**Hand-over note: visit to a tank-cleaning contractor**

They clean flooded oil tanks, settling basins and culverts. Today divers do it, and they want them out. They need an underwater dredging robot with an auger: a low vehicle that gathers sludge from the floor and pumps it ashore.

**Getting in**
- Doorway 900 mm wide and 700 mm high, head lowered. Transport cage 1,700 mm long.
- No more than 400 kg dry, lowered by crane.

**Work**
- 10 m deep, on a 50 m tether.
- 60 m³/h at 18 m total head, with solids to 40 mm.
- No more than 15 mm of sludge left on a flat floor.
- The working head clears a 250 mm sill, cuts 80 mm below the floor it stands on in sumps, and lifts 20 kg of clinging sludge and hose.
- Slopes of 20°. Transit at 12 m/min.

**Abuse**
- The working head's digging edge hits weld seams and steps: 2,200 N rearward.
- Rope and rags will jam the auger.
- A stuck machine is hauled back by its tether, with 3 kN up to 30° to the side.
- Nothing that scrapes the floor may strike sparks on steel.
- If control power fails, the head stays where it is.

**Must fit**
- Their hydraulic power pack: 70 L/min at 16 MPa, measured at the robot's end of the tether.
- Their cabinet: 24 V, 5 A, RS-485.
- Their discharge hose: DN 80 cam-and-groove coupler to EN 14420-7.

**Business**
- 30 a year. Cost ex works about 20,000 euros, without power pack and cabinet.
- The maker is a general machine builder with machining, sheet-metal, welding, painting and assembly shops. Outside firms nearby do castings, forgings, plastics, rubber, extrusions, heat treatment, plating and electronics.

The designer's answer:

**1. What the tank asks in numbers**

Ten metres of water is 0.1 MPa on every dry wall. At the 400 kg limit, a 20° slope takes 400 × 9.81 × sin 20° = 1.3 kN. With 2.2 kN at the scoop, the tracks must pull 3.5 kN. The supply is 70 L/min × 16 MPa = 18.7 kW, which pump, auger, tracks and lift share.

**2. The pump rides on the head**

A pump in the body needs an 80 mm suction hose that swings with the head in the 250 mm between suction box and body. That is too tight for such a hose. On the head, the pump stands over the suction box and floods as it goes in. The price is more weight to lift.

The impeller is recessed. A closed one needs 40 mm passages through the wheel itself, where rags catch. Here 44 mm stays free between vanes and wear plate, the duct is 54 mm wide, and a strainer with 42 mm gaps stops larger lumps. At 2,900 rpm the 137 mm impeller has a tip speed of 20.8 m/s; I estimate 25 m shut off and 70 m³/h at 21 m, still to be tested.

The 16 cm³ piston motor takes 16 × 2,900 = 46 L/min. At 16 MPa it gives 16 × 16 / 2π = 41 N m before losses, against 32 needed and 37 at peak, where the margin is thin: the valve's drop of 0.6 MPa alone leaves 39. If the motor can't hold 2,900 rpm in the test, the impeller must be trimmed and its head measured again.

**3. An auger driven from beside, not from its end**

Two opposed flights, 150 mm across, carry sludge to a central scoop. A motor in line with the shaft would make the head about 960 mm wide, and the doorway is 900. So the motor stands above the auger and drives it by a duplex chain in a closed case. The head is 820 mm over its rubbing strips.

- A 160 cm³ orbital motor through 15 and 17 teeth gives 220 N m at 80 rpm. A 15 MPa cross-port relief valve limits a jam to about 350 N m (160 × 15 / 2π × 17/15, at 80 % efficiency).
- At 350 N m the chain pulls 350 / 0.0432 = 8.1 kN, about 51 mm outside the bearing. The 30 mm shaft sees 8,100 × 51 / 2,650 = 156 MPa in bending, 193 with the torque's shear of 66. Brass softened by welding yields near 110 MPa, so a hardened 420 stainless shaft, which yields at 600, runs through the brass tube. Its fatigue is still to be worked out.

**4. Brass where it scrapes, stainless behind**

Hood, scoop, skids, end plates and flights are brass, so that they don't spark on steel. An all-brass machine would miss the cost aim, so frame and body are 304 stainless. Two skids gusset the scoop's lip to a heel plate bolted under the suction box.

The stainless bolt heads at the head's sides stand out up to 6.4 mm and would meet a wall first. So two brass rubbing strips, 10 mm thick, are brazed to the end plate on the right and two to the chain case's cover on the left.

**5. Two cylinders lift the head**

The pump fills the middle, so a 32/18 cylinder stands on each side. They lift by retracting, with 550 mm² each. The shortest lever, 98 mm, is at the top: 1,000 N m there needs 1,000 / 0.098 / 1,100 = 9.3 MPa of the 16 available. The arms turn on 25 mm pins in bronze bushes. A double counterbalance valve holds the head when power fails.

**6. Belts, driven without a reducer**

Four wheels would stand on small patches and sink. Two 150 mm belts with 840 mm between centres carry 350 kg at about 14 kPa. A 315 cm³ orbital motor turns each sprocket directly. A planetary reducer on each side would cost more and add nothing needed: 400 N m at the 114.6 mm pitch radius is 3.5 kN a side, 7 kN in all. There is no brake, and orbital motors leak: if the machine creeps when stopped at 20°, brakes must be added.

Each idler is two discs that run 24 to 34 mm from the belt's middle, outside the guide horns (to 21 mm) and the sprocket holes (to 8 mm).

**7. Valves aboard, in a dry body**

With valves ashore, eleven oil lines would run 50 m. With valves aboard there are three, ending in couplers of three sizes that can't be mixed up. The valves and their board need a dry box. Its floor is 4 mm sheet on two crossbeams with a 240 mm free span: about 0.44 × 0.1 × (240/4)² = 160 MPa at 10 m, and 304 yields near 230. A leak sensor, a relief valve and a drain plug guard it.

The air in the body floats the rear, so a 20 kg steel bar hangs behind. The tow eye stands 210 mm behind the wall, and two stays take the sideways part of the pull.

**8. Hoses that cross the lift joint**

Every outer hose that leads to the body ends at a threaded wall union and is changed without opening the body. The pump's feed and return are a high-flex grade in loose loops. Spiral guards cover hoses near the pump. The four travel hoses arch down to their motors ahead of the tow eye.

**9. Making thirty a year**

- Frame, body and hood: laser-cut sheet, folded and welded. No press dies to pay off. Folds need an inner radius of at least the sheet's thickness, and outer bends go first.
- Arms, crossbeams, counterweight, rubbing strips: sawn stock.
- Pump shaft, pins, rollers, hubs: turned. The long auger shaft is bar, ground to size, with machined ends.
- Volute and bearing housing: sand-cast iron, for their curved shapes. They need draft, rounded corners and stock on machined faces.
- Impeller: investment-cast 420 stainless, hardened.
- Manifold: milled aluminium.
- Bought: motors, cylinders, valves, belts, chain, bearings, seals, hoses, fittings.

**10. Order of assembly and service**

1. Weld body, lugs, crossbeams and track frames.
2. Pack wheels with grease; fit wheels, travel motors, sprockets and belts.
3. Add counterweight, couplers and inner hose ends.
4. Weld the head frame; fit volute, bearing cartridge, adapter and motor.
5. Bolt on the hood; fit auger, chain and cover.
6. Pin head and cylinders to the body.
7. Fit manifold, valves and board; run hoses; close the lid.

For service, the auger's far journal unscrews and the auger comes out forward. Jack screws tension chain and belts. The strainer is cleared through the open front of the suction box.

**11. Check against the brief**

| Target | Verdict |
|---|---|
| Doorway, cage | Met: 820 mm wide, about 630 high over the hoses, about 1,500 long |
| 400 kg | Met: 315 kg as first estimate, near 350 when the pieces are added up. Four lugs take the crane's slings; their welds to the 4 mm shell are to be worked out and proof-loaded |
| 10 m | Calculated; to be pressure-tested |
| 60 m³/h at 18 m | To be tested |
| 40 mm solids | Met: 42 mm at the strainer |
| 15 mm left | Met under flights (10 mm) and scoop lip (3 mm). The strips between them, and the ends beyond the flights (out to the rubbing strips, about 80 mm on the right, 135 on the left with the chain case), rely on suction and overlapping passes: to be tested |
| Sill 250, sump 80 | Met: about 290 and 90 mm |
| 20 kg on the head | Met: even with head and load, about 107 kg, all taken at the auger, 107 × 9.81 × 0.49 = 514 N m of the 1,000 |
| 20° slope | Pull met; grip on sludge to be tested |
| 12 m/min | Met: 21 rpm × 0.72 m = 15, with pump or auger slowed |
| 2,200 N at the lip | To be tested, after working out how the softened lip bends between the skids, 104 mm apart |
| Jams | Torque is limited by the relief valve; freeing rope and rags by reversing is to be tested |
| 3 kN tow | Met for lug and stays, below 100 MPa; the wall behind them is to be tested |
| No sparks | Met at the floor. Stainless bolt heads stand out at the head's sides, in tanks that have held oil. On a flat wall the brass rubbing strips touch first, 10 − 6.4 = 3.6 mm ahead of these heads, and the doorway still leaves 900 − 820 = 80 mm. A bracket that reaches in between two strips can still touch a bolt head, so these heads need brass caps before release; the model has none yet |
| Head stays up | Met on power loss, missed on a burst hose: a burst cylinder hose lets it down on anyone working under it, since the holding valve sits in the body. Before release, each cylinder must carry its own double counterbalance valve, mounted straight on its ports, in place of the shared one. To be worked out: a valve block that spans the ports, 154 mm apart, the banjos' new places on it, and the lift hoses' bends and room beside the pump's hoses through the whole lift |
| Power pack, cabinet, coupler | Pump, auger, lift and slow tracks take 48 + 15 + 3 + 2 × 1.5 = 69 L/min of the 70, with leakage estimated: to be measured. All five valves at once take 1.6 + 4 × 0.8 = 4.8 A of the 5; the voltage lost along the tether is to be worked out. An RS-485 receiver is planned on the valve board. Coupler met: DN 80 adapter to EN 14420-7 |
| 20,000 euros | Not costed; folded sheet, direct track drive and brass only on the head serve it |

The model still has the shared counterbalance valve.

Still open: pump, auger and full travel together ask 77 L/min of the 70, leakage included, so the controller must slow pump or auger in transit. Orbital motors run unevenly at the slowest feed. The idlers have no recoil spring. Dense sludge carries weight forward toward the idlers. Trials must show whether these three need changes. The iron volute is unlined and will wear; how fast is to be measured.

design.py (build123d, millimetres) builds the pieces and their assembly, and ends with product, the parts list, where each made piece names the folder of its shop programs. Its other words: bodies: what moves as one, the first standing still; joins: how the copies of a body hold; joints: a tree, each at 0 in the pose drawn; loops: pins that close a linkage; couples: gears, screws, belts and cables; rolls: how it runs on the floor; cables: drawn only; order: each copy with the way it comes from, and how far; show: about six seconds of the product at work; along: threaded on before the wire is fixed; digs: goes into the ground; yearly: how many are made in a year; spec: the ratings, loads, sizes and flows of such a product; drives: what moves each axis; tools: tool points with their payload. Part 1 of 4:

FILE: design.py
"""Hydraulic dredging crawler: brass auger head, slurry pump, stainless body, two rubber tracks.
x runs across, y rearward from the auger's axis, z up from the floor."""
import math
from functools import cache
from itertools import accumulate

from build123d import *


def sin(a):
    return math.sin(math.radians(a))


def cos(a):
    return math.cos(math.radians(a))


def tan(a):
    return math.tan(math.radians(a))


def step(point, length, angle):
    return (point[0] + length * cos(angle), point[1] + length * sin(angle))


def valve_face(d, screw, middle, screws, way=1, **ports):
    """A sub-plate's face seen from above, from the table of ISO 4401, whose y runs down; way = -1 turns it half round."""
    def place(x, y):
        return (round(way * (x - middle[0]), 2), round(way * (middle[1] - y), 2))

    return {"d": d, "screw": screw, "screws": [place(*at) for at in screws], **{name: place(*at) for name, at in ports.items()}}


# ---- Threads and screws
PITCH = {3: 0.5, 5: 0.8, 6: 1, 8: 1.25, 10: 1.5, 12: 1.75, 16: 2}
CLEAR = {3: 3.4, 5: 5.5, 6: 6.6, 8: 9, 10: 11, 12: 13.5, 16: 16.4}
HEXAGON = {6: (10, 4, 5.2), 8: (13, 5.3, 6.8), 10: (16, 6.4, 8.4), 12: (18, 7.5, 10.8), 16: (24, 10, 14.8)}  # flats, head, nut
WASHER = {10: (10.5, 20, 2), 12: (13, 24, 2.5)}
SEALING_RING, PORT_RING = (8.2, 12, 1), (27.3, 32, 2)  # DIN 7603, for M8 and G3/4
CARRIAGE_HEAD, CARRIAGE_NECK, CARRIAGE_SHANK, CARRIAGE_LONG = (24, 5), (10, 6), (9, 14), 40  # DIN 603, M10
G18, G14, G12, G34, G3 = (9.73, 0.907), (13.16, 1.337), (20.96, 1.814), (26.44, 1.814), (87.88, 2.309)  # ISO 228 pipe threads: diameter, pitch
UNION_THREAD, OIL_THREAD = (22, 1.5), (8, 1)

# ---- Auger; the head's side outlines are measured from its axis
AUGER_Z, SPAN = 85, 736
AUGER_D, AUGER_BORE = 36, 30  # a wall of 3 takes the flights' fillets
BRAZE_D = AUGER_BORE - 0.2  # the shaft inside the tube, which leaves a gap for the braze
FLIGHT_D, FLIGHT_PITCH, FLIGHT_T, FLIGHT_TURN, FLIGHT_START, FLIGHT_PHASE = 150, 100, 4, 359, 101, 25
FLIGHT_BORE = AUGER_D + 0.3
UCF_SIDE, UCF_BOLTS, UCF_FLANGE, UCF_HUB, UCF_MID, UCF_HIGH, UCF_RING, UCF_GRUB = 108, 83, 14, 31, 18, 40.2, 39.7, 35.2
UCF_DOWEL, UCF_DOWELS = (8, 16), [(46.5, 24), (-46.5, -24)]  # they centre the shaft in the lip seal and take the chain's pull
DOWEL_PLAY = (1, 0.03)  # the second dowel stands in a slot of the case wall: along the line of both, and across it
JOURNAL_D, JOURNAL_SPIGOT = 30, (22, 35)
SHOULDER = SPAN / 2 - UCF_HIGH
TUBE_ENDS = (1 - SHOULDER, SHOULDER - 12)
SHAFT_END = TUBE_ENDS[1] + 1

# ---- Hood and scoop
BRASS = 5
HOOD_TOP, HOOD_FLAT, HOOD_SLOPE, SILL_SLOPE, LIP_SLOPE = 115, (-30, 28), 40, 48, 14
RIDGE = (HOOD_FLAT[1], HOOD_TOP)
KNEE = step(RIDGE, 95, -HOOD_SLOPE)
HEEL = step(KNEE, 68, -90)
HOOD_LINE = [step((HOOD_FLAT[0], HOOD_TOP), 38, 180 + LIP_SLOPE), (HOOD_FLAT[0], HOOD_TOP), RIDGE, KNEE, HEEL, step(HEEL, 46, 180 + SILL_SLOPE)]
WINDOW_W, WINDOW_FROM, SILL_W = 276, 30, 26
END_OUTLINE = [*HOOD_LINE[:2], (*RIDGE, 10), (*KNEE, 10), (KNEE[0], -50, 30), (20, -82, 40), (-43, -82, 25)]
SCOOP_W, SCOOP_LIP, SCOOP_LONG, WING_HIGH = 190, 140, 45, 22
DECK_BOLTS = [(k * 116 - 290, -2) for k in range(6)]
DECK_SCREWS = [(k * 113 - 149, 19) for k in range(3)]
WING_BOLT = (290, 50)  # across, and down the slope
HEEL_W, HEEL_REAR, HEEL_BOLTS, SKID_X, SKID_SOLE = 170, 200, [(x, y) for x in (-72, 72) for y in (105, 185)], 52, 30

# ---- Chain case, which leans forward
CASE_TILT, CASE_W, CASE_ENDS, CASE_DEEP, CASE_CORNER, CASE_TAB = 9, 124, (-68, 275), 43, (14, 34), 14
CASE_FLANGE_T, CASE_FLANGE_W, CASE_FLANGE_CORNER = 4, 9, (6.5, 16)  # the gasket's seat; its corner leaves room for a socket
CASE_MOUTH = CASE_DEEP + CASE_FLANGE_T
COVER_T, COVER_LAP, COVER_FROM, COVER_SCREWS, COVER_SCREW_X = 3, 40, -30, (15, 215), 24
COVER_FLAT = CASE_W / 2 - COVER_T  # half the width that stays flat between the cover's bends
POSTS, POST_D, POST_HOLE, POST_TAP = (65, 142), 16, 10, 20  # between the chain's two runs
RUBBING_STRIP, STRIP_OFF, STRIP_AT = (60, 15, 10), 22, [(-29, 70), (-4, -69.5)]  # thicker than the bolt heads at the head's sides are high; distance from the cover's posts, and places on the end plate
GASKET_T, GASKET_SET, FOAM_T, FOAM_SET, FOAM_W = 3, 2.4, 6, 4, 7  # free and fitted
RIM_LINE = [(CASE_W / 2 - BRASS, CASE_ENDS[0]), (CASE_CORNER[0] - CASE_W / 2, CASE_ENDS[0]), (-CASE_W / 2, CASE_ENDS[0] + CASE_CORNER[1]), (-CASE_W / 2, CASE_ENDS[1]), (CASE_W / 2 - BRASS, CASE_ENDS[1])]
CHAIN_PITCH, CHAIN_LINKS, CHAIN_ROLLER, AUGER_TEETH, MOTOR_TEETH, CHAIN_CENTRES = 15.875, 42, 10.16, 17, 15, 206.3  # 10B-2
CHAIN_ROWS, TOOTH_W = 16.59, 9  # from row to row
PLATE_T, PLATE_SIZE, PLATE_BOLTS, PLATE_SLOT = 12, (126, 126), (88, 90), 8
PLATE_EAR, CHAIN_JACK, CHAIN_JACK_SEAT = 67, 168, (95, 135)  # behind the case, a screw lifts the motor's plate off an ear of the case wall
CARRIER_HOLE, CARRIER_D, CARRIER_LONG, LIP_SEAL = 57, 66, 9, (47, 7)

# ---- Orbital motors: SAE A two-bolt flange
SAE_PILOT, SAE_BOLTS, SAE_EAR, MOTOR_SQUARE, MOTOR_PAD = 82.55, 106.4, 16, 84, 48
MOTOR_SHAFT, MOTOR_COLLAR, MOTOR_REACH, MOTOR_KEY_LONG = 32, 10, 58, 45
GEAR_SET = {"auger": 19, "travel": 38}
MOTOR_PORTS = [(8, 95), (-8, 121)]  # across, and behind the flange without the gear set
END_WASHER = (40, 6)
MOTOR_KEYWAY, PUMP_KEYWAY = (10, 19.3), (6, 12.8)  # DIN 6885 in the hubs: width, and reach from the axis
SPROCKET_X = -SPAN / 2 + PLATE_T - MOTOR_REACH  # outer face of both chain sprockets
AUGER_HUB, AUGER_KEYS, SHAFT_LEAD = 36, (0, 180), (1.4, 3)  # two keys; the lead-in spares the seal's lip

# ---- Head frame
DECK_T, DECK_W, DECK_FRONT, DECK_REAR, TONGUE_W, TONGUE_WAIST, WING_FROM, WING_LONG = 5, 632, -17, 224, 300, 150, 178, 86
DECK_TOP = HOOD_TOP + DECK_T
DECK_RIDGE = (HOOD_FLAT[1] + DECK_T * tan(HOOD_SLOPE / 2), DECK_TOP)
BOX_W, BOX_FLOOR, BOX_FRONT, BOX_REAR, DRIVER_HOLE = 282, -36, 87, 220, 16  # suction box
OUTRIGGER_AT, OUTRIGGER_END = (129, 35), 266
STAY_X, STAY_Y, STAY_TOP = 186, (60, 94), 215
PIVOT = (440, 308)
ARM_X, ARM_SIZE, ARM_WALL, ARM_SLOPE, EYE_LONG = 115, 50, 4, 34, 48
ARM_LONG = (PIVOT[0] - BOX_REAR) / cos(ARM_SLOPE)
BRACE_SIZE, BRACE_WALL, BRACE_AT = 30, 3, 170
PIN_D, BUSH_D, BUSH_LONG, BUSH_FLANGE, PIVOT_LUG_T = 25, 32, 20, (40, 3), 10
FORK = ARM_SIZE + 2 * BUSH_FLANGE[1] + 1
LIFT_RANGE = (-14, 46)

# ---- Lift cylinders
RAM_X, ROD_PIN, BARREL_PIN, LUG_T, LUG_R, LUG_GAP = 242, (44, 278), (395, 442), 8, 20, 21
RAM_BORE, RAM_ROD, RAM_TUBE, RAM_FRONT, RAM_CLOSED, RAM_STROKE, RAM_PORTS, RAM_BOSS = 32, 18, 44, 216, 282, 140, (38, 192), 32
RAM_BOLT_LONG, RAM_BOLT_PLAIN = 70, 32  # ISO 4014 M16: the thread starts beyond the cylinder's eye
RAM_LONG = math.dist(ROD_PIN, BARREL_PIN)

# ---- Pump; heights from the deck
PUMP_AT, OUTLET_AT = (-50, 100), (150, -30)
CASING_R, CASING_AT, CASING_MID, CASING_HALF, CASING_WALL, CAST_R = 107, (-11, 4), 43, 36, 7, 3
BASE_R, INLET_D, FLOOR_Z, MOUTH_R, MOUTH_D, MOUTH_Z = 76, 104, 14, 88, 154, 91
DUCT_D, DUCT_Y, DUCT_BEND = 68, 74, 85
SOCKET_R, SOCKET_FOOT, SOCKET_Z, SOCKET_BORE, SOCKET_D, SOCKET_DEEP = 53, 35, 73, 64, 72, 5
SOCKET_ROOF, TAIL_SEAT, TAIL_SCREWS = 63, (11, 25), [step((0, 0), 43, a) for a in (35, 145, 215, 325)]  # four screws from below hold the hose tail
COVER_BOLTS, COVER_PHASE, COVER_LUG = 88, 52, 9
BASE_BOLTS, WEAR_BOLTS, WEAR_T = 65, 63, 6
STRAINER, STRAINER_GAP, STRAINER_BAR = 116, 42, 8  # the pump passes 44
VENT_AT, VENT_BOSS, VENT_Z, VENT_THREAD = step((0, 0), 51, 235), 18, 120, 6  # air leaves the top of the impeller's recess at the neck's foot
NECK_R, NECK_TOP, NECK_SPIGOT, NECK_BOLTS, FLANGE_Z = 38, 192, 72, 31, 100
SEAL_Z, SEAL_SEAT, SEAL_FACE, BEARING_Z, PUMP_BEARING = 96, (43, 8), (39, 6.5), 114, (25, 52, 15)
NUT_Z = BEARING_Z + 2 * PUMP_BEARING[2]
TAB_T, TAB_SLOT = 1.25, (5, 16, 2.25)  # MB5 tab washer, and its slot in the shaft: wide, long, deep
IMPELLER_D, VANES, VANE_Z, SHROUD_Z, SHROUD_T, VANE_T, VANE_ROOT, HUB_Z, DRIVE_D = 137, 8, 64, 88, 5, 6, 1.5, (58, 79), 20  # vortex impeller
COUPLING_D, COUPLING_Z, COUPLING_NOSE, SHAFT_TOP = 34, (154, 204), 3, 179  # it floats between the shafts' shoulders, and its chamfered nose keeps it off the motor's housing
ADAPTER, ADAPTER_Z, ADAPTER_TURN, ISO_PILOT, ISO_BOLTS = 88, (185, 211), 62, 80, 100  # ISO 3019-2 flange; turned so far that a 3 inch coupler clears the return elbow
PISTON_FLANGE, PISTON_BEND, PISTON_KNEE, PISTON_PORTS = 15, 40, 46, (80, 41)
RING_D, RING_HOLES, RING_SOCKET, RING_Z, RING_SPREAD, RING_DROP = 5, 18, 5, 197, 68, 56
TAIL_D, TAIL_BORE, TAIL_HIGH, TAIL_GROOVES, TAIL_THREAD = 100, 76, 141, (47, 96), 20
CAMLOCK_D, CAMLOCK_LONG, CAMLOCK_COLLAR = 91.5, 50.8, 13  # the cam-and-groove adapter's nose, to EN 14420-7 DN 80, and the octagon under it
CAMLOCK_GROOVE_D, CAMLOCK_GROOVE_R, CAMLOCK_GROOVE_AT = 81.6, 11.1, 22.7  # its groove for the coupler's cams, from the sealing face

# ---- Body: welded tight, so that valves and board stay dry
SHEET, WALL_T, BODY_Y = 4, 8, (470, 1120)
HULL_W, HULL_Z, BODY_W, SPONSON_Z, SHOULDER_Z, ROOF_W, ROOF_Z = 356, 190, 610, 340, 455, 350, 545
HULL_LINE = [(BODY_W / 2 - SHEET, SPONSON_Z), (HULL_W / 2, SPONSON_Z), (HULL_W / 2, HULL_Z), (-HULL_W / 2, HULL_Z), (-HULL_W / 2, SPONSON_Z), (SHEET - BODY_W / 2, SPONSON_Z)]
SHELL_LINE = [(-BODY_W / 2, SPONSON_Z), (-BODY_W / 2, SHOULDER_Z), (-ROOF_W / 2, ROOF_Z), (ROOF_W / 2, ROOF_Z), (BODY_W / 2, SHOULDER_Z), (BODY_W / 2, SPONSON_Z)]
NOSE_Y, NOSE_KNEE, NOSE_W, NOSE_PLUG = 380, 458, 350, (-110, 416)
HATCH, HATCH_Y, FRAME_W, FRAME_T, LID, LID_T = (290, 420), 842, 18, 12, (476, 480), 6
FLANGE_TOP = ROOF_Z + FRAME_T + LID_T
LID_SCREWS = [(x, y) for x in (-170, 170) for y in (-226, -113, 0, 113, 226)] + [(x, y) for x in (-57, 57) for y in (-226, 226)]
UNION_D, PLUG_HOLE, GROMMET_HOLE = 25, 22.4, 36
PUMP_UNION = (199, 415)  # midway between nose cheek and barrel lug, where a ring crowfoot goes round the hose's nut
FRONT_UNIONS = [(-PUMP_UNION[0], PUMP_UNION[1]), PUMP_UNION, (-196, 370), (-25, 300), (25, 300), (196, 370), (60, 425)]  # pump, its drain, auger, lift
REAR_UNIONS, CONNECTOR_AT, EARTH_AT = [(-125, 400), (-125, 305), (125, 305)], (125, 400), (200, 400)  # drain, pressure, return
TRAVEL_UNIONS = [(k * 50 - 75, 505) for k in range(4)]
BOSS, BOSS_SPIGOT, RELIEF_AT, SUMP_Y = (38, 16), 32, (-200, 470), 1040  # weld-in bosses for the relief valve and the drain plug
SENSOR_AT, SENSOR_THREAD, SENSOR_LONG, SENSOR_HIGH = (104, 985), (12, 1), 85, 18  # the leak sensor reaches from the tray to 3 above the floor
HOIST_Y, HOIST_Z = (500, 830), 478  # on either side of the mass centre
TETHER_PIN, TETHER_STAY = (1330, 230), (26, 170, 8)  # the eye stands behind the travel motors' hoses
WEIGHT, WEIGHT_AT, WEIGHT_BOLTS = (322, 90), (1345, 145), [(20, -24), (20, 24)]  # a square bar trims the buoyant body; its bolts lie behind the belts
BRACKET_T, BRACKET_FOOT = 8, (198, 268)  # above the travel motors
TRAY_Z, TRAY_T, TRAY_Y = 274, 8, (645, 1055)

# ---- Valve block; places from the middle of its top
BLOCK, BLOCK_Y, BLOCK_BOLTS, BLOCK_SEAT = (90, 300, 75), 800, (70, 280), (14, 9)
GALLERY, GALLERY_X, GALLERY_DEEP, WORK_DEEP, FEED_TILT, PORT_DEEP = 19, 14.5, 55, 22, 10, 18  # pressure on the left, tank on the right; G1/2 ports to ISO 1179-1
PUMP_STATION, SUPPLY_Y, STATIONS = -105, -65, [k * 50 - 35 for k in range(4)]  # auger, lift, left and right track
SMALL_FACE = valve_face(7.5, 5, (20.25, 15.5), [(0, 0), (40.5, -0.75), (40.5, 31.75), (0, 31)], P=(21.5, 25.9), T=(21.5, 5.1), A=(12.7, 15.5), B=(30.2, 15.5), G=(33, 31.75))  # ISO 4401-03
LARGE_FACE = valve_face(11, 6, (27, 23), [(0, 0), (54, 0), (54, 46), (0, 46)], -1, P=(27, 6.3), T=(3.2, 32.5), A=(16.7, 21.4), B=(37.3, 21.4))  # ISO 4401-05, turned so that T lies over the tank gallery
LOCATING_HOLE, WORK_SIDE = (4, 5), {"A": -1, "B": 1}  # G takes the valve's locating pin
SANDWICH, SMALL_VALVE, LARGE_VALVE, VALVE_GRIP = 40, (68, 46, 46), (100, 70, 70), {5: 22, 6: 30}
BOARD, BOARD_Y, STANDOFF = (170, 80, 1.6), 1008, 10
BOARD_HOLES = [(x, y) for x in (-80, 0, 80) for y in (-35, 35)]
TERMINALS, SUPPLY_TERMINAL, SENSOR_TERMINAL = [(k * 26 - 52, -24) for k in range(5)], (-50, 31), (60, 14)

# ---- Tracks; side outlines from the idler's axis
TRACK_X, TRACK_W, IDLER_Y, WHEELBASE, AXLE_Z = 264, 150, 360, 840, 145
BELT_PITCH, TRACK_TEETH, BELT_IN, BELT_OUT, HORN, HORN_GAP = 60, 12, 110, 129, (12, 16), 18
FRAME_GAP, SIDE_T, SIDE_TOP, SIDE_FOOT, SIDE_END = 90, 12, 55, -90, 710
ROLLERS, ROLLER_D, ROLLER_W, WHEEL_BEARING, BEARING_X = (200, 420, 640), 80, 82, (20, 42, 12), 17
WHEEL_SEAL, CIRCLIP, AXLE_TAP = (20, 47, 10), (19, 1.2, 1.3), 18  # cassette seal; DIN 471: groove, ring, slot
MUD_WINDOWS, MUD_WINDOW_H = [(175, 120), (450, 180)], 44  # middle and length
ROLLER_Z = ROLLER_D / 2 - BELT_IN
WHEEL_T, IDLER_HUB, TOOTH_TIP, HUB_BOLTS, HUB_PILOT, HUB_FLANGE = 12, 60, 125, 46, 60, 112
IDLER_T, IDLER_SEAT, IDLER_PLAY = 10, 56, 3  # each of an idler's two discs, its seat on the hub and its room to the horns
IDLER_RIM, SPOKES, SPOKE_W, SPOKE_FILLET = 12, 6, (42, 8), 10  # a spoke's width at the axis and at the rim
IDLER_X = HORN_GAP / 2 + HORN[0] + IDLER_PLAY
HUB_BOLT_COUNT = 8  # they drive the sprocket by friction, so the faces that they clamp stay bare of paint
BEAM_Y, BEAM, BEAM_WALL = (660, 960), 60, 4
SLIDER, JACK_LUG, JACK_Y, JACK_X = (25, 30, 30), (30, 16, 30), 44, 18
INNER_X = TRACK_X - FRAME_GAP / 2 - SIDE_T


# ---- Sketches and cutters that several pieces share
def outline(points):
    """A polygon; a third number rounds that corner."""
    with BuildSketch() as shape:
        Polygon(*[p[:2] for p in points], align=None)
        for p in points:
            if len(p) > 2:
                fillet(shape.vertices().sort_by_distance((*p[:2], 0))[0], p[2])
    face = shape.sketch.face()
    return Sketch([face if face.normal_at().Z > 0 else -face])


def strip(line, t, r):
    """Section of folded sheet: one face follows the line, and the metal lies to its right."""
    ways = [(Vector(b) - Vector(a)).normalized() for a, b in zip(line, line[1:])]
    near, far = [], []
    for p, a, b in zip(line, ways[:1] + ways, ways + ways[-1:]):
        q = Vector(p) + Vector(a.Y + b.Y, -a.X - b.X) * (t / (1 + a.dot(b)))
        radii = [] if a is b else [r + t, r] if a.cross(b).Z < 0 else [r, r + t]
        near.append((*p, *radii[:1]))
        far.append((q.X, q.Y, *radii[1:]))
    return outline(near + far[::-1])


def section(points):
    """Half section (radius, z) for a revolve about z."""
    return Plane.XZ * outline(points)


def ring_profile(bore, d, z0, z1, edge=0):
    outer = [(d / 2 - edge, z0), (d / 2, z0 + edge), (d / 2, z1 - edge), (d / 2 - edge, z1)] if edge else [(d / 2, z0), (d / 2, z1)]
    return [(bore / 2, z0), *outer, (bore / 2, z1)]


def ring(*sizes):
    return section(ring_profile(*sizes))


def hexagon(flats, z=0):
    with BuildSketch(Plane.XY.offset(z)) as shape:
        RegularPolygon(flats / 2, 6, major_radius=False)
    return shape.sketch


@cache
def tapped(d, depth, pitch=None):
    """A blind tapped hole, down from z = 0, with the drill's run-on and point."""
    pitch = pitch or PITCH[d]
    core, deep = round(d - pitch, 1 if d < 14 else 0) / 2, depth + 3 * pitch
    with BuildPart() as hole:
        revolve(section([(0, 0), (d / 2, 0), (d / 2, -depth), (core, -depth), (core, -deep), (0, -deep - core * tan(20))]), Axis.Z)
    return hole.part


def drilled(d, depth, point=118):
    with BuildPart() as hole:
        revolve(section([(0, 0), (d / 2, 0), (d / 2, -depth), (0, -depth - d / 2 / tan(point / 2))]), Axis.Z)
    return hole.part


def keyway(width, long, deep):
    """A closed keyway along z, sunk toward -x from x = 0."""
    with BuildPart() as slot:
        with BuildSketch(Plane.YZ):
            SlotOverall(long, width, rotation=90)
        extrude(amount=deep, both=True)
    return slot.part


def aim(at, z, x=None):
    return Location(Plane(origin=at, z_dir=z, x_dir=x) if x else Plane(origin=at, z_dir=z))


def grid(w, h):
    return [(i * w / 2, j * h / 2) for i in (-1, 1) for j in (-1, 1)]


def around(r, count, first=0):
    return [step((0, 0), r, first + k * 360 / count) for k in range(count)]


def on_slope(x, down, above=0):
    """A place on the hood's rear slope, its z outward."""
    return aim((x, *step(step(RIDGE, down, -HOOD_SLOPE), above, 90 - HOOD_SLOPE)), (0, sin(HOOD_SLOPE), cos(HOOD_SLOPE)), (1, 0, 0))


def wing_z(y):
    return DECK_TOP - (y - DECK_RIDGE[0]) * tan(HOOD_SLOPE)


LOW = (Align.CENTER, Align.CENTER, Align.MIN)
HIGH = (Align.CENTER, Align.CENTER, Align.MAX)
CUT = Mode.SUBTRACT


# ---- Auger head
def make_hood():
    upper, lower = step(RIDGE, WINDOW_FROM, -HOOD_SLOPE), step(HOOD_LINE[-1], 5, 180 + SILL_SLOPE)
    window = [step(upper, 10, 90 - HOOD_SLOPE), step(upper, -10, 90 - HOOD_SLOPE), step(lower, 10, 90 + SILL_SLOPE), step(lower, -10, 90 + SILL_SLOPE), (KNEE[0] + 20, HEEL[1]), (KNEE[0] + 20, KNEE[1])]
    with BuildPart() as hood:
        extrude(Plane.YZ * strip(HOOD_LINE, BRASS, BRASS), SPAN / 2, both=True)
        extrude(Plane.YZ * outline(window), WINDOW_W / 2, both=True, mode=CUT)
        with Locations(*[(x, y, HOOD_TOP) for x, y in DECK_BOLTS], *[on_slope(s * WING_BOLT[0], WING_BOLT[1]) for s in (-1, 1)]):
            Hole(CLEAR[8] / 2, 2 * BRASS)
        with Locations(*[(x, y, HOOD_TOP) for x, y in DECK_SCREWS]):
            Hole(CLEAR[6] / 2, 2 * BRASS)
    return hood.part


def make_end_plate():
    with BuildPart() as plate:
        with BuildSketch():
            add(outline(END_OUTLINE))
            Circle(JOURNAL_D / 2 + 2, mode=CUT)  # lets the journal through
            with Locations(Rot(0, 0, CASE_TILT)), Locations(*grid(UCF_BOLTS, UCF_BOLTS)):
                Circle(CLEAR[10] / 2, mode=CUT)
        extrude(amount=BRASS)
    return plate.part


DOWEL_SLOT = aim(UCF_DOWELS[1], (0, 0, 1), UCF_DOWELS[0])


def make_case_wall():
    half, (low, high) = CASE_W / 2 + COVER_T, CASE_ENDS
    with BuildPart() as wall:
        with BuildSketch():
            add(outline([(half, low), (CASE_CORNER[0] - half, low), (-half, low + CASE_CORNER[1]), (-half, high, 4), (half, high, 4)]))
            add(outline([(0, 0), *HOOD_LINE[:2], (*RIDGE, 10), (*KNEE, 10), (*HEEL, 10), step(HEEL, 62, 180 + SILL_SLOPE)]), rotation=-CASE_TILT)  # closes the hood's end
            add(outline([(0, 0), (CHAIN_JACK_SEAT[0], 0), (*CHAIN_JACK_SEAT, 3), (0, CHAIN_JACK_SEAT[1])]))  # the jack screw bears on this ear
            Circle(CARRIER_HOLE / 2, mode=CUT)
            with Locations(*grid(UCF_BOLTS, UCF_BOLTS)):
                Circle(CLEAR[10] / 2, mode=CUT)
            with Locations((0, CHAIN_CENTRES)), Locations(*grid(*PLATE_BOLTS)):
                Rectangle(CARRIAGE_NECK[0] + 0.5, CARRIAGE_NECK[0] + 0.5, mode=CUT)  # the bolts can't turn behind the chain
            with Locations(*[(0, v) for v in POSTS]):
                Circle(POST_HOLE / 2, mode=CUT)
            with Locations(UCF_DOWELS[0]):
                Circle(UCF_DOWEL[0] / 2, mode=CUT)
            with Locations(DOWEL_SLOT):
                SlotCenterToCenter(DOWEL_PLAY[0], UCF_DOWEL[0] + DOWEL_PLAY[1], mode=CUT)
            with Locations((0, CHAIN_CENTRES)):
                SlotCenterToCenter(PLATE_SLOT, 64, rotation=90, mode=CUT)  # the motor's sprocket hub
        extrude(amount=BRASS)
    return wall.part


def make_case_rim():
    with BuildPart() as rim:
        extrude(strip(RIM_LINE, BRASS, BRASS), CASE_DEEP)
        with Locations(*[aim((-CASE_W / 2, v, CASE_DEEP - COVER_SCREW_X), (-1, 0, 0)) for v in COVER_SCREWS]):
            Hole(5 / 2, 2 * BRASS)  # M5
    return rim.part


def make_case_back():
    low, high = CASE_ENDS[0], CASE_ENDS[1] + CASE_TAB
    with BuildPart() as back:
        with BuildSketch():
            add(outline([(0, low), (CASE_DEEP, low), (CASE_DEEP, high, 4), (0, high, 4)]))
            with Locations(*[(CASE_DEEP - COVER_SCREW_X, v) for v in COVER_SCREWS]):
                Circle(5 / 2, mode=CUT)  # M5
        extrude(amount=BRASS)
    return back.part


def case_outline(half, r):
    """The case's mouth, out to half its width on either side; r rounds the corners at the front."""
    (low, high), toe = CASE_ENDS, CASE_CORNER[0] - CASE_W / 2
    return outline([(half, low), (toe, low, r), (-half, low + (half + toe) * CASE_CORNER[1] / CASE_CORNER[0], r), (-half, high, r), (half, high)])


def make_case_flange():
    half, low, high = CASE_W / 2 - CASE_FLANGE_W, CASE_ENDS[0] + CASE_FLANGE_W, CASE_ENDS[1] - CASE_FLANGE_W
    with BuildPart() as flange:
        with BuildSketch():
            add(case_outline(CASE_W / 2, 2 * BRASS))
            add(outline([(half, low, 3), (CASE_FLANGE_CORNER[0] - half, low, 3), (-half, low + CASE_FLANGE_CORNER[1], 3), (-half, high, 3), (half, high, 3)]), mode=CUT)
        extrude(amount=CASE_FLANGE_T)
    return flange.part


POST_LONG = CASE_MOUTH + FOAM_SET
COVER_POST = [(0, 0.5 - BRASS), (POST_HOLE / 2 - 0.65, 0.5 - BRASS), (POST_HOLE / 2 - 0.15, 1 - BRASS), (POST_HOLE / 2 - 0.15, 0), (POST_D / 2, 0), (POST_D / 2, POST_LONG - 0.5), (POST_D / 2 - 0.5, POST_LONG), (0, POST_LONG)]


def make_cover_post():  # the cover is drawn down on it, which sets the gasket's squeeze
    with BuildPart() as post:
        revolve(section(COVER_POST), Axis.Z)
        with Locations((0, 0, POST_LONG)):
            add(tapped(8, POST_TAP), mode=CUT)
    return post.part


def make_case_cover():
    half, (low, high) = CASE_W / 2 + COVER_T + 0.3, CASE_ENDS
    with BuildPart() as cover:
        extrude(Plane.XZ.offset(-high) * strip([(half, COVER_LAP), (half, 0), (-half, 0), (-half, COVER_LAP)], COVER_T, COVER_T), high - low)
        with BuildSketch():  # the front lap ends above the corner, where the cover follows the gasket
            Polygon((-half - 1, low - 1), (0, low - 1), (0, COVER_FROM), (-half - 1, COVER_FROM), align=None)
            add(case_outline(COVER_FLAT, 2 * BRASS), mode=CUT)
        extrude(amount=COVER_LAP, mode=CUT)
        with Locations(*[aim((0, v, COVER_T + POST_LONG - COVER_SCREW_X), (1, 0, 0)) for v in COVER_SCREWS]):
            Hole(CLEAR[5] / 2, CASE_W)
        with Locations(*[(0, v) for v in POSTS]):
            Hole(CLEAR[8] / 2, COVER_T)
    return cover.part


def make_rubbing_strip():  # keeps the stainless bolt heads off a tank's wall
    with BuildPart() as bar:
        Box(*RUBBING_STRIP, align=LOW)
        chamfer(bar.edges().group_by(Axis.Z)[-1], 2)
    return bar.part


def make_case_gasket():
    with BuildPart() as gasket:
        with BuildSketch():
            add(case_outline(COVER_FLAT, 2 * BRASS))
            offset(amount=-FOAM_W, mode=CUT)
        extrude(amount=FOAM_T)
    return gasket.part


CARRIER = [(18, CARRIER_LONG), (18, LIP_SEAL[1] + 0.3), (LIP_SEAL[0] / 2, LIP_SEAL[1] + 0.3), (LIP_SEAL[0] / 2, 0.6), (LIP_SEAL[0] / 2 + 0.3, 0), (CARRIER_HOLE / 2 - 0.6, 0), (CARRIER_HOLE / 2 - 0.15, 0.5),
           (CARRIER_HOLE / 2 - 0.15, BRASS), (CARRIER_D / 2, BRASS), (CARRIER_D / 2, CARRIER_LONG)]


def make_seal_carrier():
    with BuildPart() as carrier:
        revolve(section(CARRIER), Axis.Z)
    return carrier.part


def make_scoop():
    with BuildPart() as scoop:
        half = [(SCOOP_LIP / 2, -SCOOP_LONG), (SCOOP_W / 2, 0), (WINDOW_W / 2, 0), (WINDOW_W / 2, SILL_W)]  # its head bridges the hood's window
        extrude(outline(half + [(-x, y) for x, y in half[::-1]]), BRASS)
    return scoop.part


WING_EDGE = math.hypot(SCOOP_LONG, (SCOOP_W - SCOOP_LIP) / 2)


def make_scoop_wing():
    with BuildPart() as wing:
        extrude(outline([(5, 0), (WING_EDGE, 0), (WING_EDGE, BRASS + 3), (5, WING_HIGH, 3)]), BRASS / 2, both=True)
    return wing.part


def under_scoop(z):
    """Where the scoop's underside is at the height z."""
    return step(HOOD_LINE[-1], (z - HOOD_LINE[-1][1]) / sin(SILL_SLOPE), SILL_SLOPE)


BASE_SCREWS = around(BASE_BOLTS, 4, 45)
DRIVER_HOLES = [(PUMP_AT[0] + x, PUMP_AT[1] + y) for x, y in BASE_SCREWS if y > 0]  # under the casing's rear screws; they drain the box too


def make_scoop_heel():  # backs the scoop over its width, and is bolted under the suction box
    front = under_scoop(BOX_FLOOR)[0]
    with BuildPart() as heel:
        with BuildSketch():
            add(outline([(-HEEL_W / 2, front), (HEEL_W / 2, front), (HEEL_W / 2, HEEL_REAR, 8), (-HEEL_W / 2, HEEL_REAR, 8)]))
            with Locations(*HEEL_BOLTS):
                Circle(CLEAR[8] / 2, mode=CUT)
            with Locations(DRIVER_HOLES[0]):
                Circle(DRIVER_HOLE / 2, mode=CUT)
        extrude(amount=BRASS)
    return heel.part


def make_scoop_skid():  # a gusset from the scoop's lip to its heel, ramped for backing
    toe, top = step(HOOD_LINE[-1], SCOOP_LONG - 1, 180 + SILL_SLOPE), BOX_FLOOR - BRASS
    with BuildPart() as skid:
        extrude(outline([toe, (toe[0] + SKID_SOLE, toe[1], 40), (HEEL_REAR, top - 6, 3), (HEEL_REAR, top), under_scoop(top)]), BRASS / 2, both=True)
    return skid.part


def make_auger_tube():
    with BuildPart() as tube:
        revolve(ring(AUGER_BORE, AUGER_D, *TUBE_ENDS), Axis.Z)
    return tube.part


JOURNAL_END = 1 - SPROCKET_X
KEYWAY_LONG = AUGER_HUB + 6  # it runs out of the shaft's end
JOURNAL_KEY = -SPROCKET_X - AUGER_HUB + KEYWAY_LONG / 2
SEAT_DEEP, SEAT_TAP = JOURNAL_SPIGOT[1] + 1, 55


def make_auger_shaft():  # runs through the brass tube and bears the chain's pull
    r = JOURNAL_D / 2
    with BuildPart() as shaft:
        revolve(section([(0, -SHAFT_END), (BRAZE_D / 2, -SHAFT_END), (BRAZE_D / 2, -TUBE_ENDS[0]), (r, -TUBE_ENDS[0]), (r, JOURNAL_END - SHAFT_LEAD[1]), (r - SHAFT_LEAD[0], JOURNAL_END), (0, JOURNAL_END)]), Axis.Z)
        with Locations(*[Rot(0, 0, a) * Pos(r, 0, JOURNAL_KEY) for a in AUGER_KEYS]):
            add(keyway(8, KEYWAY_LONG, 4), mode=CUT)
        with Locations(aim((0, 0, -SHAFT_END), (0, 0, -1))):
            add(drilled(JOURNAL_SPIGOT[0] - 0.5, SEAT_DEEP), mode=CUT)
            Hole(JOURNAL_SPIGOT[0] / 2, SEAT_DEEP)
            add(tapped(10, SEAT_TAP), mode=CUT)
    return shaft.part


JOURNAL_LONG, JOURNAL_SEAT_Z, SPIGOT_R = 49, 39, JOURNAL_SPIGOT[0] / 2 - 0.015
END_JOURNAL = [(CLEAR[10] / 2, -JOURNAL_SPIGOT[1]), (SPIGOT_R - 1, -JOURNAL_SPIGOT[1]), (SPIGOT_R, 1 - JOURNAL_SPIGOT[1]), (SPIGOT_R, 0), (JOURNAL_D / 2 - 0.51, 0), (JOURNAL_D / 2 - 0.01, 0.5),
               (JOURNAL_D / 2 - 0.01, JOURNAL_LONG - 1), (JOURNAL_D / 2 - 1.01, JOURNAL_LONG), (9, JOURNAL_LONG), (9, JOURNAL_SEAT_Z), (CLEAR[10] / 2, JOURNAL_SEAT_Z)]


def make_end_journal():  # plugs into the shaft through the end plate, so that the auger comes out forward
    with BuildPart() as journal:
        revolve(section(END_JOURNAL), Axis.Z)
    return journal.part


def helicoid(inner, outer, below, above, hand, turn=FLIGHT_TURN):
    """What lies between two screw surfaces of the flight's pitch; below and above give their heights by radius."""
    radii = [inner * (outer / inner) ** (k / 6) for k in range(7)]
    with BuildSketch(Plane.XZ) as shape:
        with BuildLine():
            a, b = Spline(*[(r, below(r)) for r in radii]), Spline(*[(r, above(r)) for r in radii])
            Line(a @ 0, b @ 0)
            Line(a @ 1, b @ 1)
        make_face()
    return Solid.sweep(shape.sketch.face(), Edge.make_helix(FLIGHT_PITCH, FLIGHT_PITCH * turn / 360, outer, lefthand=hand < 0), is_frenet=True)


def flight_half(r):
    """Half the plate's thickness along the shaft, where the screw surface is as steep as at radius r."""
    return FLIGHT_T / 2 * math.hypot(1, FLIGHT_PITCH / (2 * math.pi * r))


def make_right_flight():
    with BuildPart() as flight:
        add(helicoid(FLIGHT_BORE / 2, FLIGHT_D / 2, lambda r: -flight_half(r), flight_half, 1))
    return flight.part


def make_left_flight():
    with BuildPart() as flight:
        add(mirror(make_right_flight(), Plane.XZ, mode=Mode.PRIVATE))
    return flight.part


def make_motor_plate():
    with BuildPart() as plate:
        with BuildSketch():
            RectangleRounded(*PLATE_SIZE, 5)
            with Locations((PLATE_EAR / 2, CHAIN_JACK - CHAIN_CENTRES)):
                Rectangle(PLATE_EAR, JACK_LUG[1] + 8)  # carries the jack's lug
            Circle(SAE_PILOT / 2 + 0.2, mode=CUT)
            with Locations((-SAE_BOLTS / 2, 0), (SAE_BOLTS / 2, 0)):
                Circle(12 / 2, mode=CUT)  # M12
            with Locations(*grid(*PLATE_BOLTS)):
                RectangleRounded(CLEAR[10], CLEAR[10] + PLATE_SLOT, 1, mode=CUT)  # tensions the chain
        extrude(amount=PLATE_T)
    return plate.part


# ---- Head frame
def make_deck():
    relief = DECK_RIDGE[0] - 10
    with BuildPart() as deck:
        extrude(Plane.YZ * strip([(DECK_FRONT, DECK_TOP), DECK_RIDGE, step(DECK_RIDGE, WING_LONG, -HOOD_SLOPE)], DECK_T, 2 * BRASS), DECK_W / 2, both=True)
        with Locations((0, relief + 60, DECK_TOP)):
            Box(2 * WING_FROM, 120, 200, mode=CUT)
        tongue = [(WING_FROM - DECK_T, relief), (WING_FROM - DECK_T, relief + 20), (TONGUE_W / 2, TONGUE_WAIST), (TONGUE_W / 2, DECK_REAR, 4)]
        extrude(Plane.XY.offset(HOOD_TOP) * outline(tongue + [(-p[0], *p[1:]) for p in tongue[::-1]]), DECK_T)
        with Locations(*[(x, y, DECK_TOP) for x, y in DECK_BOLTS], *[on_slope(s * WING_BOLT[0], WING_BOLT[1]) for s in (-1, 1)]):
            Hole(CLEAR[8] / 2, 2 * DECK_T)
        with Locations(*[(x, y, DECK_TOP) for x, y in DECK_SCREWS]):
            Hole(6 / 2, 2 * DECK_T)  # M6
        with Locations(*[(s * (WING_FROM - DECK_T / 2), relief, DECK_TOP) for s in (-1, 1)]):
            Hole(DECK_T / 2, 2 * DECK_T)  # rounds the ends of the bend's relief slots
        with Locations((*PUMP_AT, DECK_TOP)):
            Hole(INLET_D / 2, 2 * DECK_T)
            with Locations(*BASE_SCREWS):
                Hole(CLEAR[8] / 2, 2 * DECK_T)
    return deck.part


def make_suction_side():
    nose = step(step(RIDGE, 22, -HOOD_SLOPE), 0.5, 90 - HOOD_SLOPE)
    heel = (HEEL[0] + 0.5, HEEL[1] - 0.3)
    with BuildPart() as side:
        extrude(outline([(nose[0], HOOD_TOP), nose, (KNEE[0] + 0.5, KNEE[1] + 0.3), heel, step(heel, (heel[1] - BOX_FLOOR) / sin(SILL_SLOPE), 180 + SILL_SLOPE), (BOX_REAR, BOX_FLOOR, 10), (BOX_REAR, HOOD_TOP)]), DECK_T)
    return side.part


def make_suction_back():
    with BuildPart() as back:
        extrude(Plane.YZ * strip([(BOX_REAR, HOOD_TOP), (BOX_REAR, BOX_FLOOR), (BOX_FRONT, BOX_FLOOR)], DECK_T, DECK_T), BOX_W / 2, both=True)
        with Locations(*[(x, y, BOX_FLOOR) for x, y in HEEL_BOLTS]):
            Hole(CLEAR[8] / 2, 2 * DECK_T)
        with Locations(*[(x, y, BOX_FLOOR) for x, y in DRIVER_HOLES]):
            Hole(DRIVER_HOLE / 2, 2 * DECK_T)
    return back.part


def make_inlet_strainer():  # lets through nothing that the pump can't pass
    with BuildSketch() as openings:
        Circle(INLET_D / 2)
        Circle(INLET_D / 2 - STRAINER_GAP, mode=CUT)
        with PolarLocations(INLET_D / 4, 3, 90):
            Rectangle(INLET_D / 2 + 2, STRAINER_BAR, mode=CUT)
        fillet(openings.vertices(), 3)
    with BuildPart() as strainer:
        with BuildSketch():
            RectangleRounded(STRAINER, STRAINER, 12)
            add(openings.sketch, mode=CUT)
            with Locations(*BASE_SCREWS):
                Circle(CLEAR[8] / 2, mode=CUT)
        extrude(amount=DECK_T)
    return strainer.part


def make_rod_lug():
    y, z = ROD_PIN[0], ROD_PIN[1] - AUGER_Z
    heel, foot = OUTRIGGER_AT[0] + 8, OUTRIGGER_AT[1] + ARM_SIZE / 2  # it stands on the deck's wing and on the outrigger
    with BuildPart() as lug:
        with BuildSketch():
            add(outline([(y - LUG_R, z), (y - LUG_R, DECK_TOP), DECK_RIDGE, (heel - (foot - wing_z(heel)) / tan(HOOD_SLOPE), foot), (heel, foot), step((y, z), LUG_R, 27)]))
            with Locations((y, z)):
                Circle(LUG_R)
                Circle(CLEAR[16] / 2, mode=CUT)
        extrude(amount=LUG_T / 2, both=True)
    return lug.part


STAY_BOLT = (sum(STAY_Y) / 2, STAY_TOP - 18)


def make_stay_lug():
    a, b = STAY_Y
    with BuildPart() as lug:
        with BuildSketch():
            add(outline([(a, wing_z(a)), (b, wing_z(b)), (b, STAY_TOP, 6), (a, STAY_TOP, 6)]))
            with Locations(STAY_BOLT):
                Circle(CLEAR[12] / 2, mode=CUT)
        extrude(amount=LUG_T / 2, both=True)
    return lug.part


def make_arm():
    with BuildPart() as arm:
        with BuildSketch(Plane.XZ.offset(EYE_LONG)):
            RectangleRounded(ARM_SIZE, ARM_SIZE, 1.5 * ARM_WALL)
            RectangleRounded(ARM_SIZE - 2 * ARM_WALL, ARM_SIZE - 2 * ARM_WALL, 0.5 * ARM_WALL, mode=CUT)
        extrude(amount=ARM_LONG)
        split(bisect_by=Plane((0, -ARM_LONG, 0), z_dir=(0, cos(ARM_SLOPE), -sin(ARM_SLOPE))))
    return arm.part


def make_arm_eye():
    with BuildPart() as eye:
        with BuildSketch():
            with Locations((-EYE_LONG / 2, 0)):
                Rectangle(EYE_LONG, ARM_SIZE)
            Circle(ARM_SIZE / 2)
            Circle(BUSH_D / 2, mode=CUT)
        extrude(amount=ARM_SIZE / 2, both=True)
        chamfer([e for e in eye.edges().filter_by(GeomType.CIRCLE) if e.radius == BUSH_D / 2], 0.5)
    return eye.part


def box_tube(size, wall, long):
    with BuildPart() as tube:
        with BuildSketch(Plane.YZ):
            RectangleRounded(size, size, 1.5 * wall)
            RectangleRounded(size - 2 * wall, size - 2 * wall, 0.5 * wall, mode=CUT)
        extrude(amount=long / 2, both=True)
    return tube.part


def make_arm_brace():
    return box_tube(BRACE_SIZE, BRACE_WALL, 2 * ARM_X - ARM_SIZE)


OUTRIGGER_LONG = OUTRIGGER_END - BOX_W / 2 - DECK_T


def make_outrigger():  # leads the cylinder's pull into the suction box
    return box_tube(ARM_SIZE, ARM_WALL, OUTRIGGER_LONG)


BUSH_BORE, BUSH_SEAT = PIN_D + 0.08, BUSH_D + 0.08  # the press closes the bore to the pin's size
BUSH = [(BUSH_BORE / 2 + 0.5, 0), (BUSH_FLANGE[0] / 2, 0), (BUSH_FLANGE[0] / 2, BUSH_FLANGE[1]), (BUSH_SEAT / 2, BUSH_FLANGE[1]), (BUSH_SEAT / 2, BUSH_FLANGE[1] + BUSH_LONG - 1), (BUSH_D / 2 - 0.4, BUSH_FLANGE[1] + BUSH_LONG),
        (BUSH_BORE / 2, BUSH_FLANGE[1] + BUSH_LONG), (BUSH_BORE / 2, 0.5)]


def make_pivot_bush():
    with BuildPart() as bush:
        revolve(section(BUSH), Axis.Z)
    return bush.part


PIN_LONG = FORK + 2 * PIVOT_LUG_T
PIVOT_PIN = [(0, -6), (17, -6), (18, -5), (18, 0), (PIN_D / 2 - 0.04, 0), (PIN_D / 2 - 0.04, PIN_LONG - 1), (PIN_D / 2 - 1.04, PIN_LONG), (0, PIN_LONG)]


def make_pivot_pin():
    with BuildPart() as pin:
        revolve(section(PIVOT_PIN), Axis.Z)
        with Locations((0, 0, PIN_LONG)):
            add(tapped(8, 18), mode=CUT)
    return pin.part


def make_end_washer():
    with BuildPart() as washer:
        Cylinder(END_WASHER[0] / 2, END_WASHER[1], align=LOW)
        with Locations((0, 0, END_WASHER[1])):
            CounterSinkHole(CLEAR[8] / 2, 1.12 * 8, counter_sink_angle=90)
    return washer.part


# ---- Slurry pump
CASING = Pos(*CASING_AT, CASING_MID) * Rot(0, 0, 40)  # set off the impeller's axis, so that the chamber widens toward the duct
CASING_FLAT = CASING_R - CASING_HALF + 1
MOUTH_LEAD = 1.2  # leads the O-ring in
SPIGOT_CORD, GLAND_DEEP, GLAND_WIDE = 2, 1.55, 2.7  # ISO 3601-2: O-rings under the faces of hose tail and motor, and round the neck's spigot

NECK_GLAND, NECK_LEAD, NECK_LEAD_ANGLE = NECK_SPIGOT + 2 * GLAND_DEEP, 1.5, 20  # the adapter's mouth is wider than the free ring
NECK_RING_Z, NECK_RELIEF = ADAPTER_Z[0] + NECK_LEAD, 0.3  # a step holds the ring past the lead-in, and the adapter bears on the neck's top alone


def casing():
    with BuildPart() as shell:
        with BuildSketch(Plane.XZ):
            with BuildLine():
                Polyline((CASING_FLAT, -CASING_HALF), (0, -CASING_HALF), (0, CASING_HALF), (CASING_FLAT, CASING_HALF))
                ThreePointArc((CASING_FLAT, CASING_HALF), (CASING_R, 0), (CASING_FLAT, -CASING_HALF))
            make_face()
        revolve(axis=Axis.Z)
    return CASING * shell.part


def chamber():
    half = CASING_HALF - CASING_WALL
    with BuildPart() as room:
        revolve(section([(0, -half), *[step((CASING_FLAT, 0), half, a) for a in (-90, -54, -18, 18, 54, 90)], (0, half)]), Axis.Z)
    return CASING * room.part


def duct(inset):
    """The discharge, which leaves the chamber at the rear and curls forward into the outlet's socket."""
    with BuildPart() as pipe:
        with BuildLine(Plane.XY.offset(CASING_MID)) as way:
            FilletPolyline((CASING_AT[0], DUCT_Y - 4), (OUTLET_AT[0], DUCT_Y - 4), OUTLET_AT, radius=DUCT_BEND)
        with BuildSketch(Plane((CASING_AT[0], DUCT_Y - 4, CASING_MID), x_dir=(0, 0, 1), z_dir=(1, 0, 0))):
            Circle(DUCT_D / 2 - inset)
        sweep(path=way.line)
    return pipe.part


def volute_outside(stock=0):
    """The pattern's shape, drafted both ways from the chamber's middle; stock is left on the faces that are machined."""
    rise = MOUTH_Z - CASING_MID
    with BuildPart() as outside:
        add(casing())
        revolve(section([(0, CASING_MID), (MOUTH_R + rise * tan(2), CASING_MID), (MOUTH_R - stock * tan(2), MOUTH_Z + stock), (0, MOUTH_Z + stock)]), Axis.Z)
        fillet(outside.edges(Select.NEW), CAST_R)
        with Locations(*[(x, y, CASING_MID + 1) for x, y in around(COVER_BOLTS, 6, COVER_PHASE)]):
            Cone(COVER_LUG + (rise - 1) * tan(1.5), COVER_LUG - stock * tan(1.5), rise - 1 + stock, align=LOW)
        with BuildSketch(Plane.XY.offset(CASING_MID)):
            Polygon((10, -94), (OUTLET_AT[0] - 25, OUTLET_AT[1] - 36), (OUTLET_AT[0] - 10, 30), (70, 55), align=None)  # web
        extrude(amount=4, both=True, taper=3)
        fillet([e for e in outside.edges(Select.NEW) if e.length > 20], CAST_R)
        revolve(section([(0, -stock), (BASE_R - stock * tan(2), -stock), (BASE_R + 20 * tan(2), 20), (0, 20)]), Axis.Z)  # the foot, lugs and duct meet the casing without fillets
        add(duct(0))
        with Locations(OUTLET_AT):
            add(Solid.revolve(section([(0, 2), (SOCKET_FOOT, 2), (SOCKET_R - 0.5, 23, 2), (SOCKET_R + 0.5, CASING_MID), (SOCKET_R - 0.5 - stock / 30, SOCKET_Z + stock), (0, SOCKET_Z + stock)]).face(), 360, Axis.Z))
        with Locations((*step(OUTLET_AT, SOCKET_R + 1, 164), CASING_MID + 1)):
            Cone(13, 12, SOCKET_Z - CASING_MID - 2, align=LOW)  # fills the slit between the socket and the nearest lug
    return outside.part


def volute_inside():
    with BuildPart() as inside:
        add(duct(CASING_WALL))
        with Locations(OUTLET_AT):  # the duct's roof comes down under the socket
            add(Solid.revolve(section([(0, SOCKET_ROOF), (SOCKET_R + 2, SOCKET_ROOF), (SOCKET_R + 30, SOCKET_Z), (0, SOCKET_Z)]).face(), 360, Axis.Z), mode=CUT)
            add(Solid.revolve(section([(0, 10), (SOCKET_BORE / 2 - 10, 10), (SOCKET_BORE / 2, 24), (SOCKET_BORE / 2, SOCKET_Z + 20), (0, SOCKET_Z + 20)]).face(), 360, Axis.Z))
        add(chamber())
    return inside.part


def make_volute():
    with BuildPart() as volute:
        add(volute_outside())
        add(volute_inside(), mode=CUT)
        Cylinder(INLET_D / 2, 2 * CASING_MID, mode=CUT)
        with Locations((0, 0, FLOOR_Z)):
            Cylinder(MOUTH_D / 2, MOUTH_Z, align=LOW, mode=CUT)
        with Locations((0, 0, MOUTH_Z)):
            Cone(MOUTH_D / 2, MOUTH_D / 2 + MOUTH_LEAD, MOUTH_LEAD, align=HIGH, mode=CUT)
        with Locations((*OUTLET_AT, SOCKET_Z - SOCKET_DEEP)):
            Cylinder(SOCKET_D / 2, SOCKET_Z, align=LOW, mode=CUT)
        with Locations((*OUTLET_AT, SOCKET_Z)):
            Cylinder(SOCKET_R + 2, SOCKET_Z, align=LOW, mode=CUT)
            Hole(SOCKET_D / 2 + GLAND_WIDE, GLAND_DEEP)
        with Locations(OUTLET_AT), Locations(*TAIL_SCREWS):
            Cylinder(CLEAR[6] / 2, SOCKET_Z, align=LOW, mode=CUT)
            Cylinder(TAIL_SEAT[0] / 2, TAIL_SEAT[1], align=LOW, mode=CUT)
        with Locations(*[(x, y, MOUTH_Z) for x, y in around(COVER_BOLTS, 6, COVER_PHASE)]):
            add(tapped(8, 13), mode=CUT)
        with Locations(*BASE_SCREWS):
            Cylinder(8 / 2, FLOOR_Z, align=LOW, mode=CUT)  # M8, for the deck
        with Locations(*around(WEAR_BOLTS, 4)):
            Cylinder(6 / 2, FLOOR_Z, align=LOW, mode=CUT)  # M6, for the wear plate
    return volute.part


def make_wear_plate():
    with BuildPart() as plate:
        revolve(ring(INLET_D, MOUTH_D - 1, 0, WEAR_T), Axis.Z)
        with Locations(*[(x, y, WEAR_T) for x, y in around(WEAR_BOLTS, 4)]):
            CounterSinkHole(CLEAR[6] / 2, 1.12 * 6, counter_sink_angle=90)
    return plate.part


SPIGOT_Z, RECESS_R, RECESS_Z = 80, IMPELLER_D / 2 + 1.5, 100
HOUSING_SKIN = [(MOUTH_R - 0.3, MOUTH_Z), (MOUTH_R, FLANGE_Z), (79.4, FLANGE_Z, 2), (79, 108, 3), (NECK_R + 2, 119, 6), (NECK_R, ADAPTER_Z[0] - NECK_RELIEF)]
HOUSING_DISH = [(31, SEAL_Z), (34, RECESS_Z, 3), (RECESS_R - 9, RECESS_Z - 1, 3), (RECESS_R - 7, SEAL_Z)]
HOUSING_RECESS = [(RECESS_R, SEAL_Z), (RECESS_R, SPIGOT_Z + 0.5), (RECESS_R + 0.5, SPIGOT_Z)]  # the impeller runs in it, clear of the solids
HOUSING_TOP = [(NECK_GLAND / 2 - 0.1, ADAPTER_Z[0] - NECK_RELIEF), (NECK_GLAND / 2 - 0.1, NECK_RING_Z), (NECK_SPIGOT / 2 - 0.02, NECK_RING_Z), (NECK_SPIGOT / 2 - 0.02, NECK_TOP - 0.5), (NECK_SPIGOT / 2 - 0.52, NECK_TOP)]
HOUSING_BORE = [(PUMP_BEARING[1] / 2 + 0.5, NECK_TOP), (PUMP_BEARING[1] / 2, NECK_TOP - 1), (PUMP_BEARING[1] / 2, BEARING_Z), (23, BEARING_Z), (23, SEAL_Z + SEAL_SEAT[1] + 4), (17, SEAL_Z + SEAL_SEAT[1] + 4)]
HOUSING_SEAT = [(17, SEAL_Z + SEAL_SEAT[1]), (SEAL_SEAT[0] / 2, SEAL_Z + SEAL_SEAT[1]), (SEAL_SEAT[0] / 2, SEAL_Z + 1), (SEAL_SEAT[0] / 2 + 0.5, SEAL_Z)]
HOUSING_SPIGOT = [(MOUTH_D / 2 - 1.05, SPIGOT_Z), (MOUTH_D / 2 - 0.05, SPIGOT_Z + 1), (MOUTH_D / 2 - 0.05, MOUTH_Z)]


O_RING, O_GROOVE = (148, 3), (MOUTH_D - 4.8, SPIGOT_Z + 3.5, SPIGOT_Z + 7.5)


def housing_lugs(stock=0):
    with BuildPart() as lugs:
        with Locations(*[(x, y, MOUTH_Z - stock) for x, y in around(COVER_BOLTS, 6, COVER_PHASE)]):
            Cone(COVER_LUG - 0.3 - stock / 30, COVER_LUG, FLANGE_Z - MOUTH_Z + stock, align=LOW)
    return lugs.part


def housing_body(profile):
    """The round body, with a boss on its dome for the air valve."""
    with BuildPart() as body:
        revolve(section(profile), Axis.Z)
        with Locations((*VENT_AT, VENT_Z)):
            Cone(VENT_BOSS / 2 + 1, VENT_BOSS / 2, 10, align=HIGH)
        fillet(body.edges(Select.NEW), 2)
    return body.part


VENT_BORE = 8.8  # the tap drill goes straight through, so that a rod clears it


def make_bearing_housing():
    with BuildPart() as housing:
        add(housing_body(HOUSING_SKIN + HOUSING_TOP + HOUSING_BORE + HOUSING_SEAT + HOUSING_DISH + HOUSING_RECESS + HOUSING_SPIGOT))
        add(housing_lugs())
        with Locations((*VENT_AT, VENT_Z)):
            Hole(VENT_BORE / 2, VENT_Z - SEAL_Z)
            Hole(G18[0] / 2, VENT_THREAD + 3)
        revolve(ring(O_GROOVE[0], MOUTH_D + 2, *O_GROOVE[1:]), Axis.Z, mode=CUT)
        with Locations(*[(x, y, FLANGE_Z) for x, y in around(COVER_BOLTS, 6, COVER_PHASE)]):
            Hole(CLEAR[8] / 2, FLANGE_Z - MOUTH_Z)
        with Locations(*[(x, y, NECK_TOP) for x, y in around(NECK_BOLTS, 4, ADAPTER_TURN)]):
            add(tapped(6, 14), mode=CUT)
    return housing.part


SHAFT_KEYS = (sum(HUB_Z) / 2 + 0.25, (COUPLING_Z[0] + SHAFT_TOP) / 2)
NUT_THREAD, BEARING_SEAT = (PUMP_BEARING[0], 1.5), PUMP_BEARING[0] + 0.01  # k5
PUMP_SHAFT = [(0, HUB_Z[0] + 0.5), (DRIVE_D / 2 - 0.51, HUB_Z[0] + 0.5), (DRIVE_D / 2 - 0.01, HUB_Z[0] + 1), (DRIVE_D / 2 - 0.01, HUB_Z[1]), (PUMP_BEARING[0] / 2 - 0.5, HUB_Z[1]), (PUMP_BEARING[0] / 2, HUB_Z[1] + 1.5),
              (PUMP_BEARING[0] / 2, BEARING_Z - 6), (15.5, BEARING_Z - 6), (15.5, BEARING_Z), (BEARING_SEAT / 2, BEARING_Z), (BEARING_SEAT / 2, NUT_Z - 1), (PUMP_BEARING[0] / 2, NUT_Z), (PUMP_BEARING[0] / 2, COUPLING_Z[0] - 1.2), (PUMP_BEARING[0] / 2 - 1.2, COUPLING_Z[0]),
              (DRIVE_D / 2 - 0.01, COUPLING_Z[0]), (DRIVE_D / 2 - 0.01, SHAFT_TOP - 0.5), (DRIVE_D / 2 - 0.51, SHAFT_TOP), (0, SHAFT_TOP)]
RELIEF = (22.6, NUT_Z - 2.5, NUT_Z + 0.5)
TAB_Z = NUT_Z - TAB_SLOT[0] / 2 + TAB_SLOT[1] / 2


def make_pump_shaft():
    with BuildPart() as shaft:
        revolve(section(PUMP_SHAFT), Axis.Z)
        revolve(ring(RELIEF[0], 30, *RELIEF[1:]), Axis.Z, mode=CUT)
        with Locations(*[(DRIVE_D / 2, 0, z) for z in SHAFT_KEYS]):
            add(keyway(6, 18, 3.5), mode=CUT)
        with Locations((NUT_THREAD[0] / 2, 0, TAB_Z)):
            add(keyway(*TAB_SLOT), mode=CUT)
        with Locations(aim((0, 0, HUB_Z[0] + 0.5), (0, 0, -1))):
            add(tapped(8, 17), mode=CUT)
    return shaft.part


WELL_R, WELL_CORNER = 23, 1  # room for the seal's head


def impeller_body(stock=0):
    tip, back = IMPELLER_D / 2, SHROUD_Z + SHROUD_T
    with BuildPart() as impeller:
        revolve(section([(0, HUB_Z[0] - stock), (20, HUB_Z[0] - stock), (20, HUB_Z[0]), (WELL_R + 7, HUB_Z[1], 8), (WELL_R + 8.3, SHROUD_Z, 3), (tip, SHROUD_Z), (tip, back), (0, back)]), Axis.Z)
        with BuildSketch(Plane.XY.offset(VANE_Z)), PolarLocations(0, VANES, 180 / VANES):
            with Locations((tip - VANE_ROOT - 0.5, 0)):
                SlotOverall(tip - 18, VANE_T, align=(Align.MAX, Align.CENTER))
        extrude(amount=SHROUD_Z + 1 - VANE_Z)
        fillet(impeller.edges(Select.NEW), VANE_ROOT)
        revolve(section([(0, HUB_Z[1] + stock), (WELL_R - stock, HUB_Z[1] + stock, WELL_CORNER), (WELL_R - stock, back), (0, back)]), Axis.Z, mode=CUT)
    return impeller.part


def keyed_bore(d, width, to, z0, z1):
    with BuildPart() as bore:
        with BuildSketch(Plane.XY.offset(z0)):
            Circle(d / 2)
            with Locations((to / 2, 0)):
                Rectangle(to, width)
        extrude(amount=z1 - z0)
    return bore.part


def make_impeller():
    with BuildPart() as impeller:
        add(impeller_body())
        add(keyed_bore(DRIVE_D, *PUMP_KEYWAY, *HUB_Z), mode=CUT)
    return impeller.part
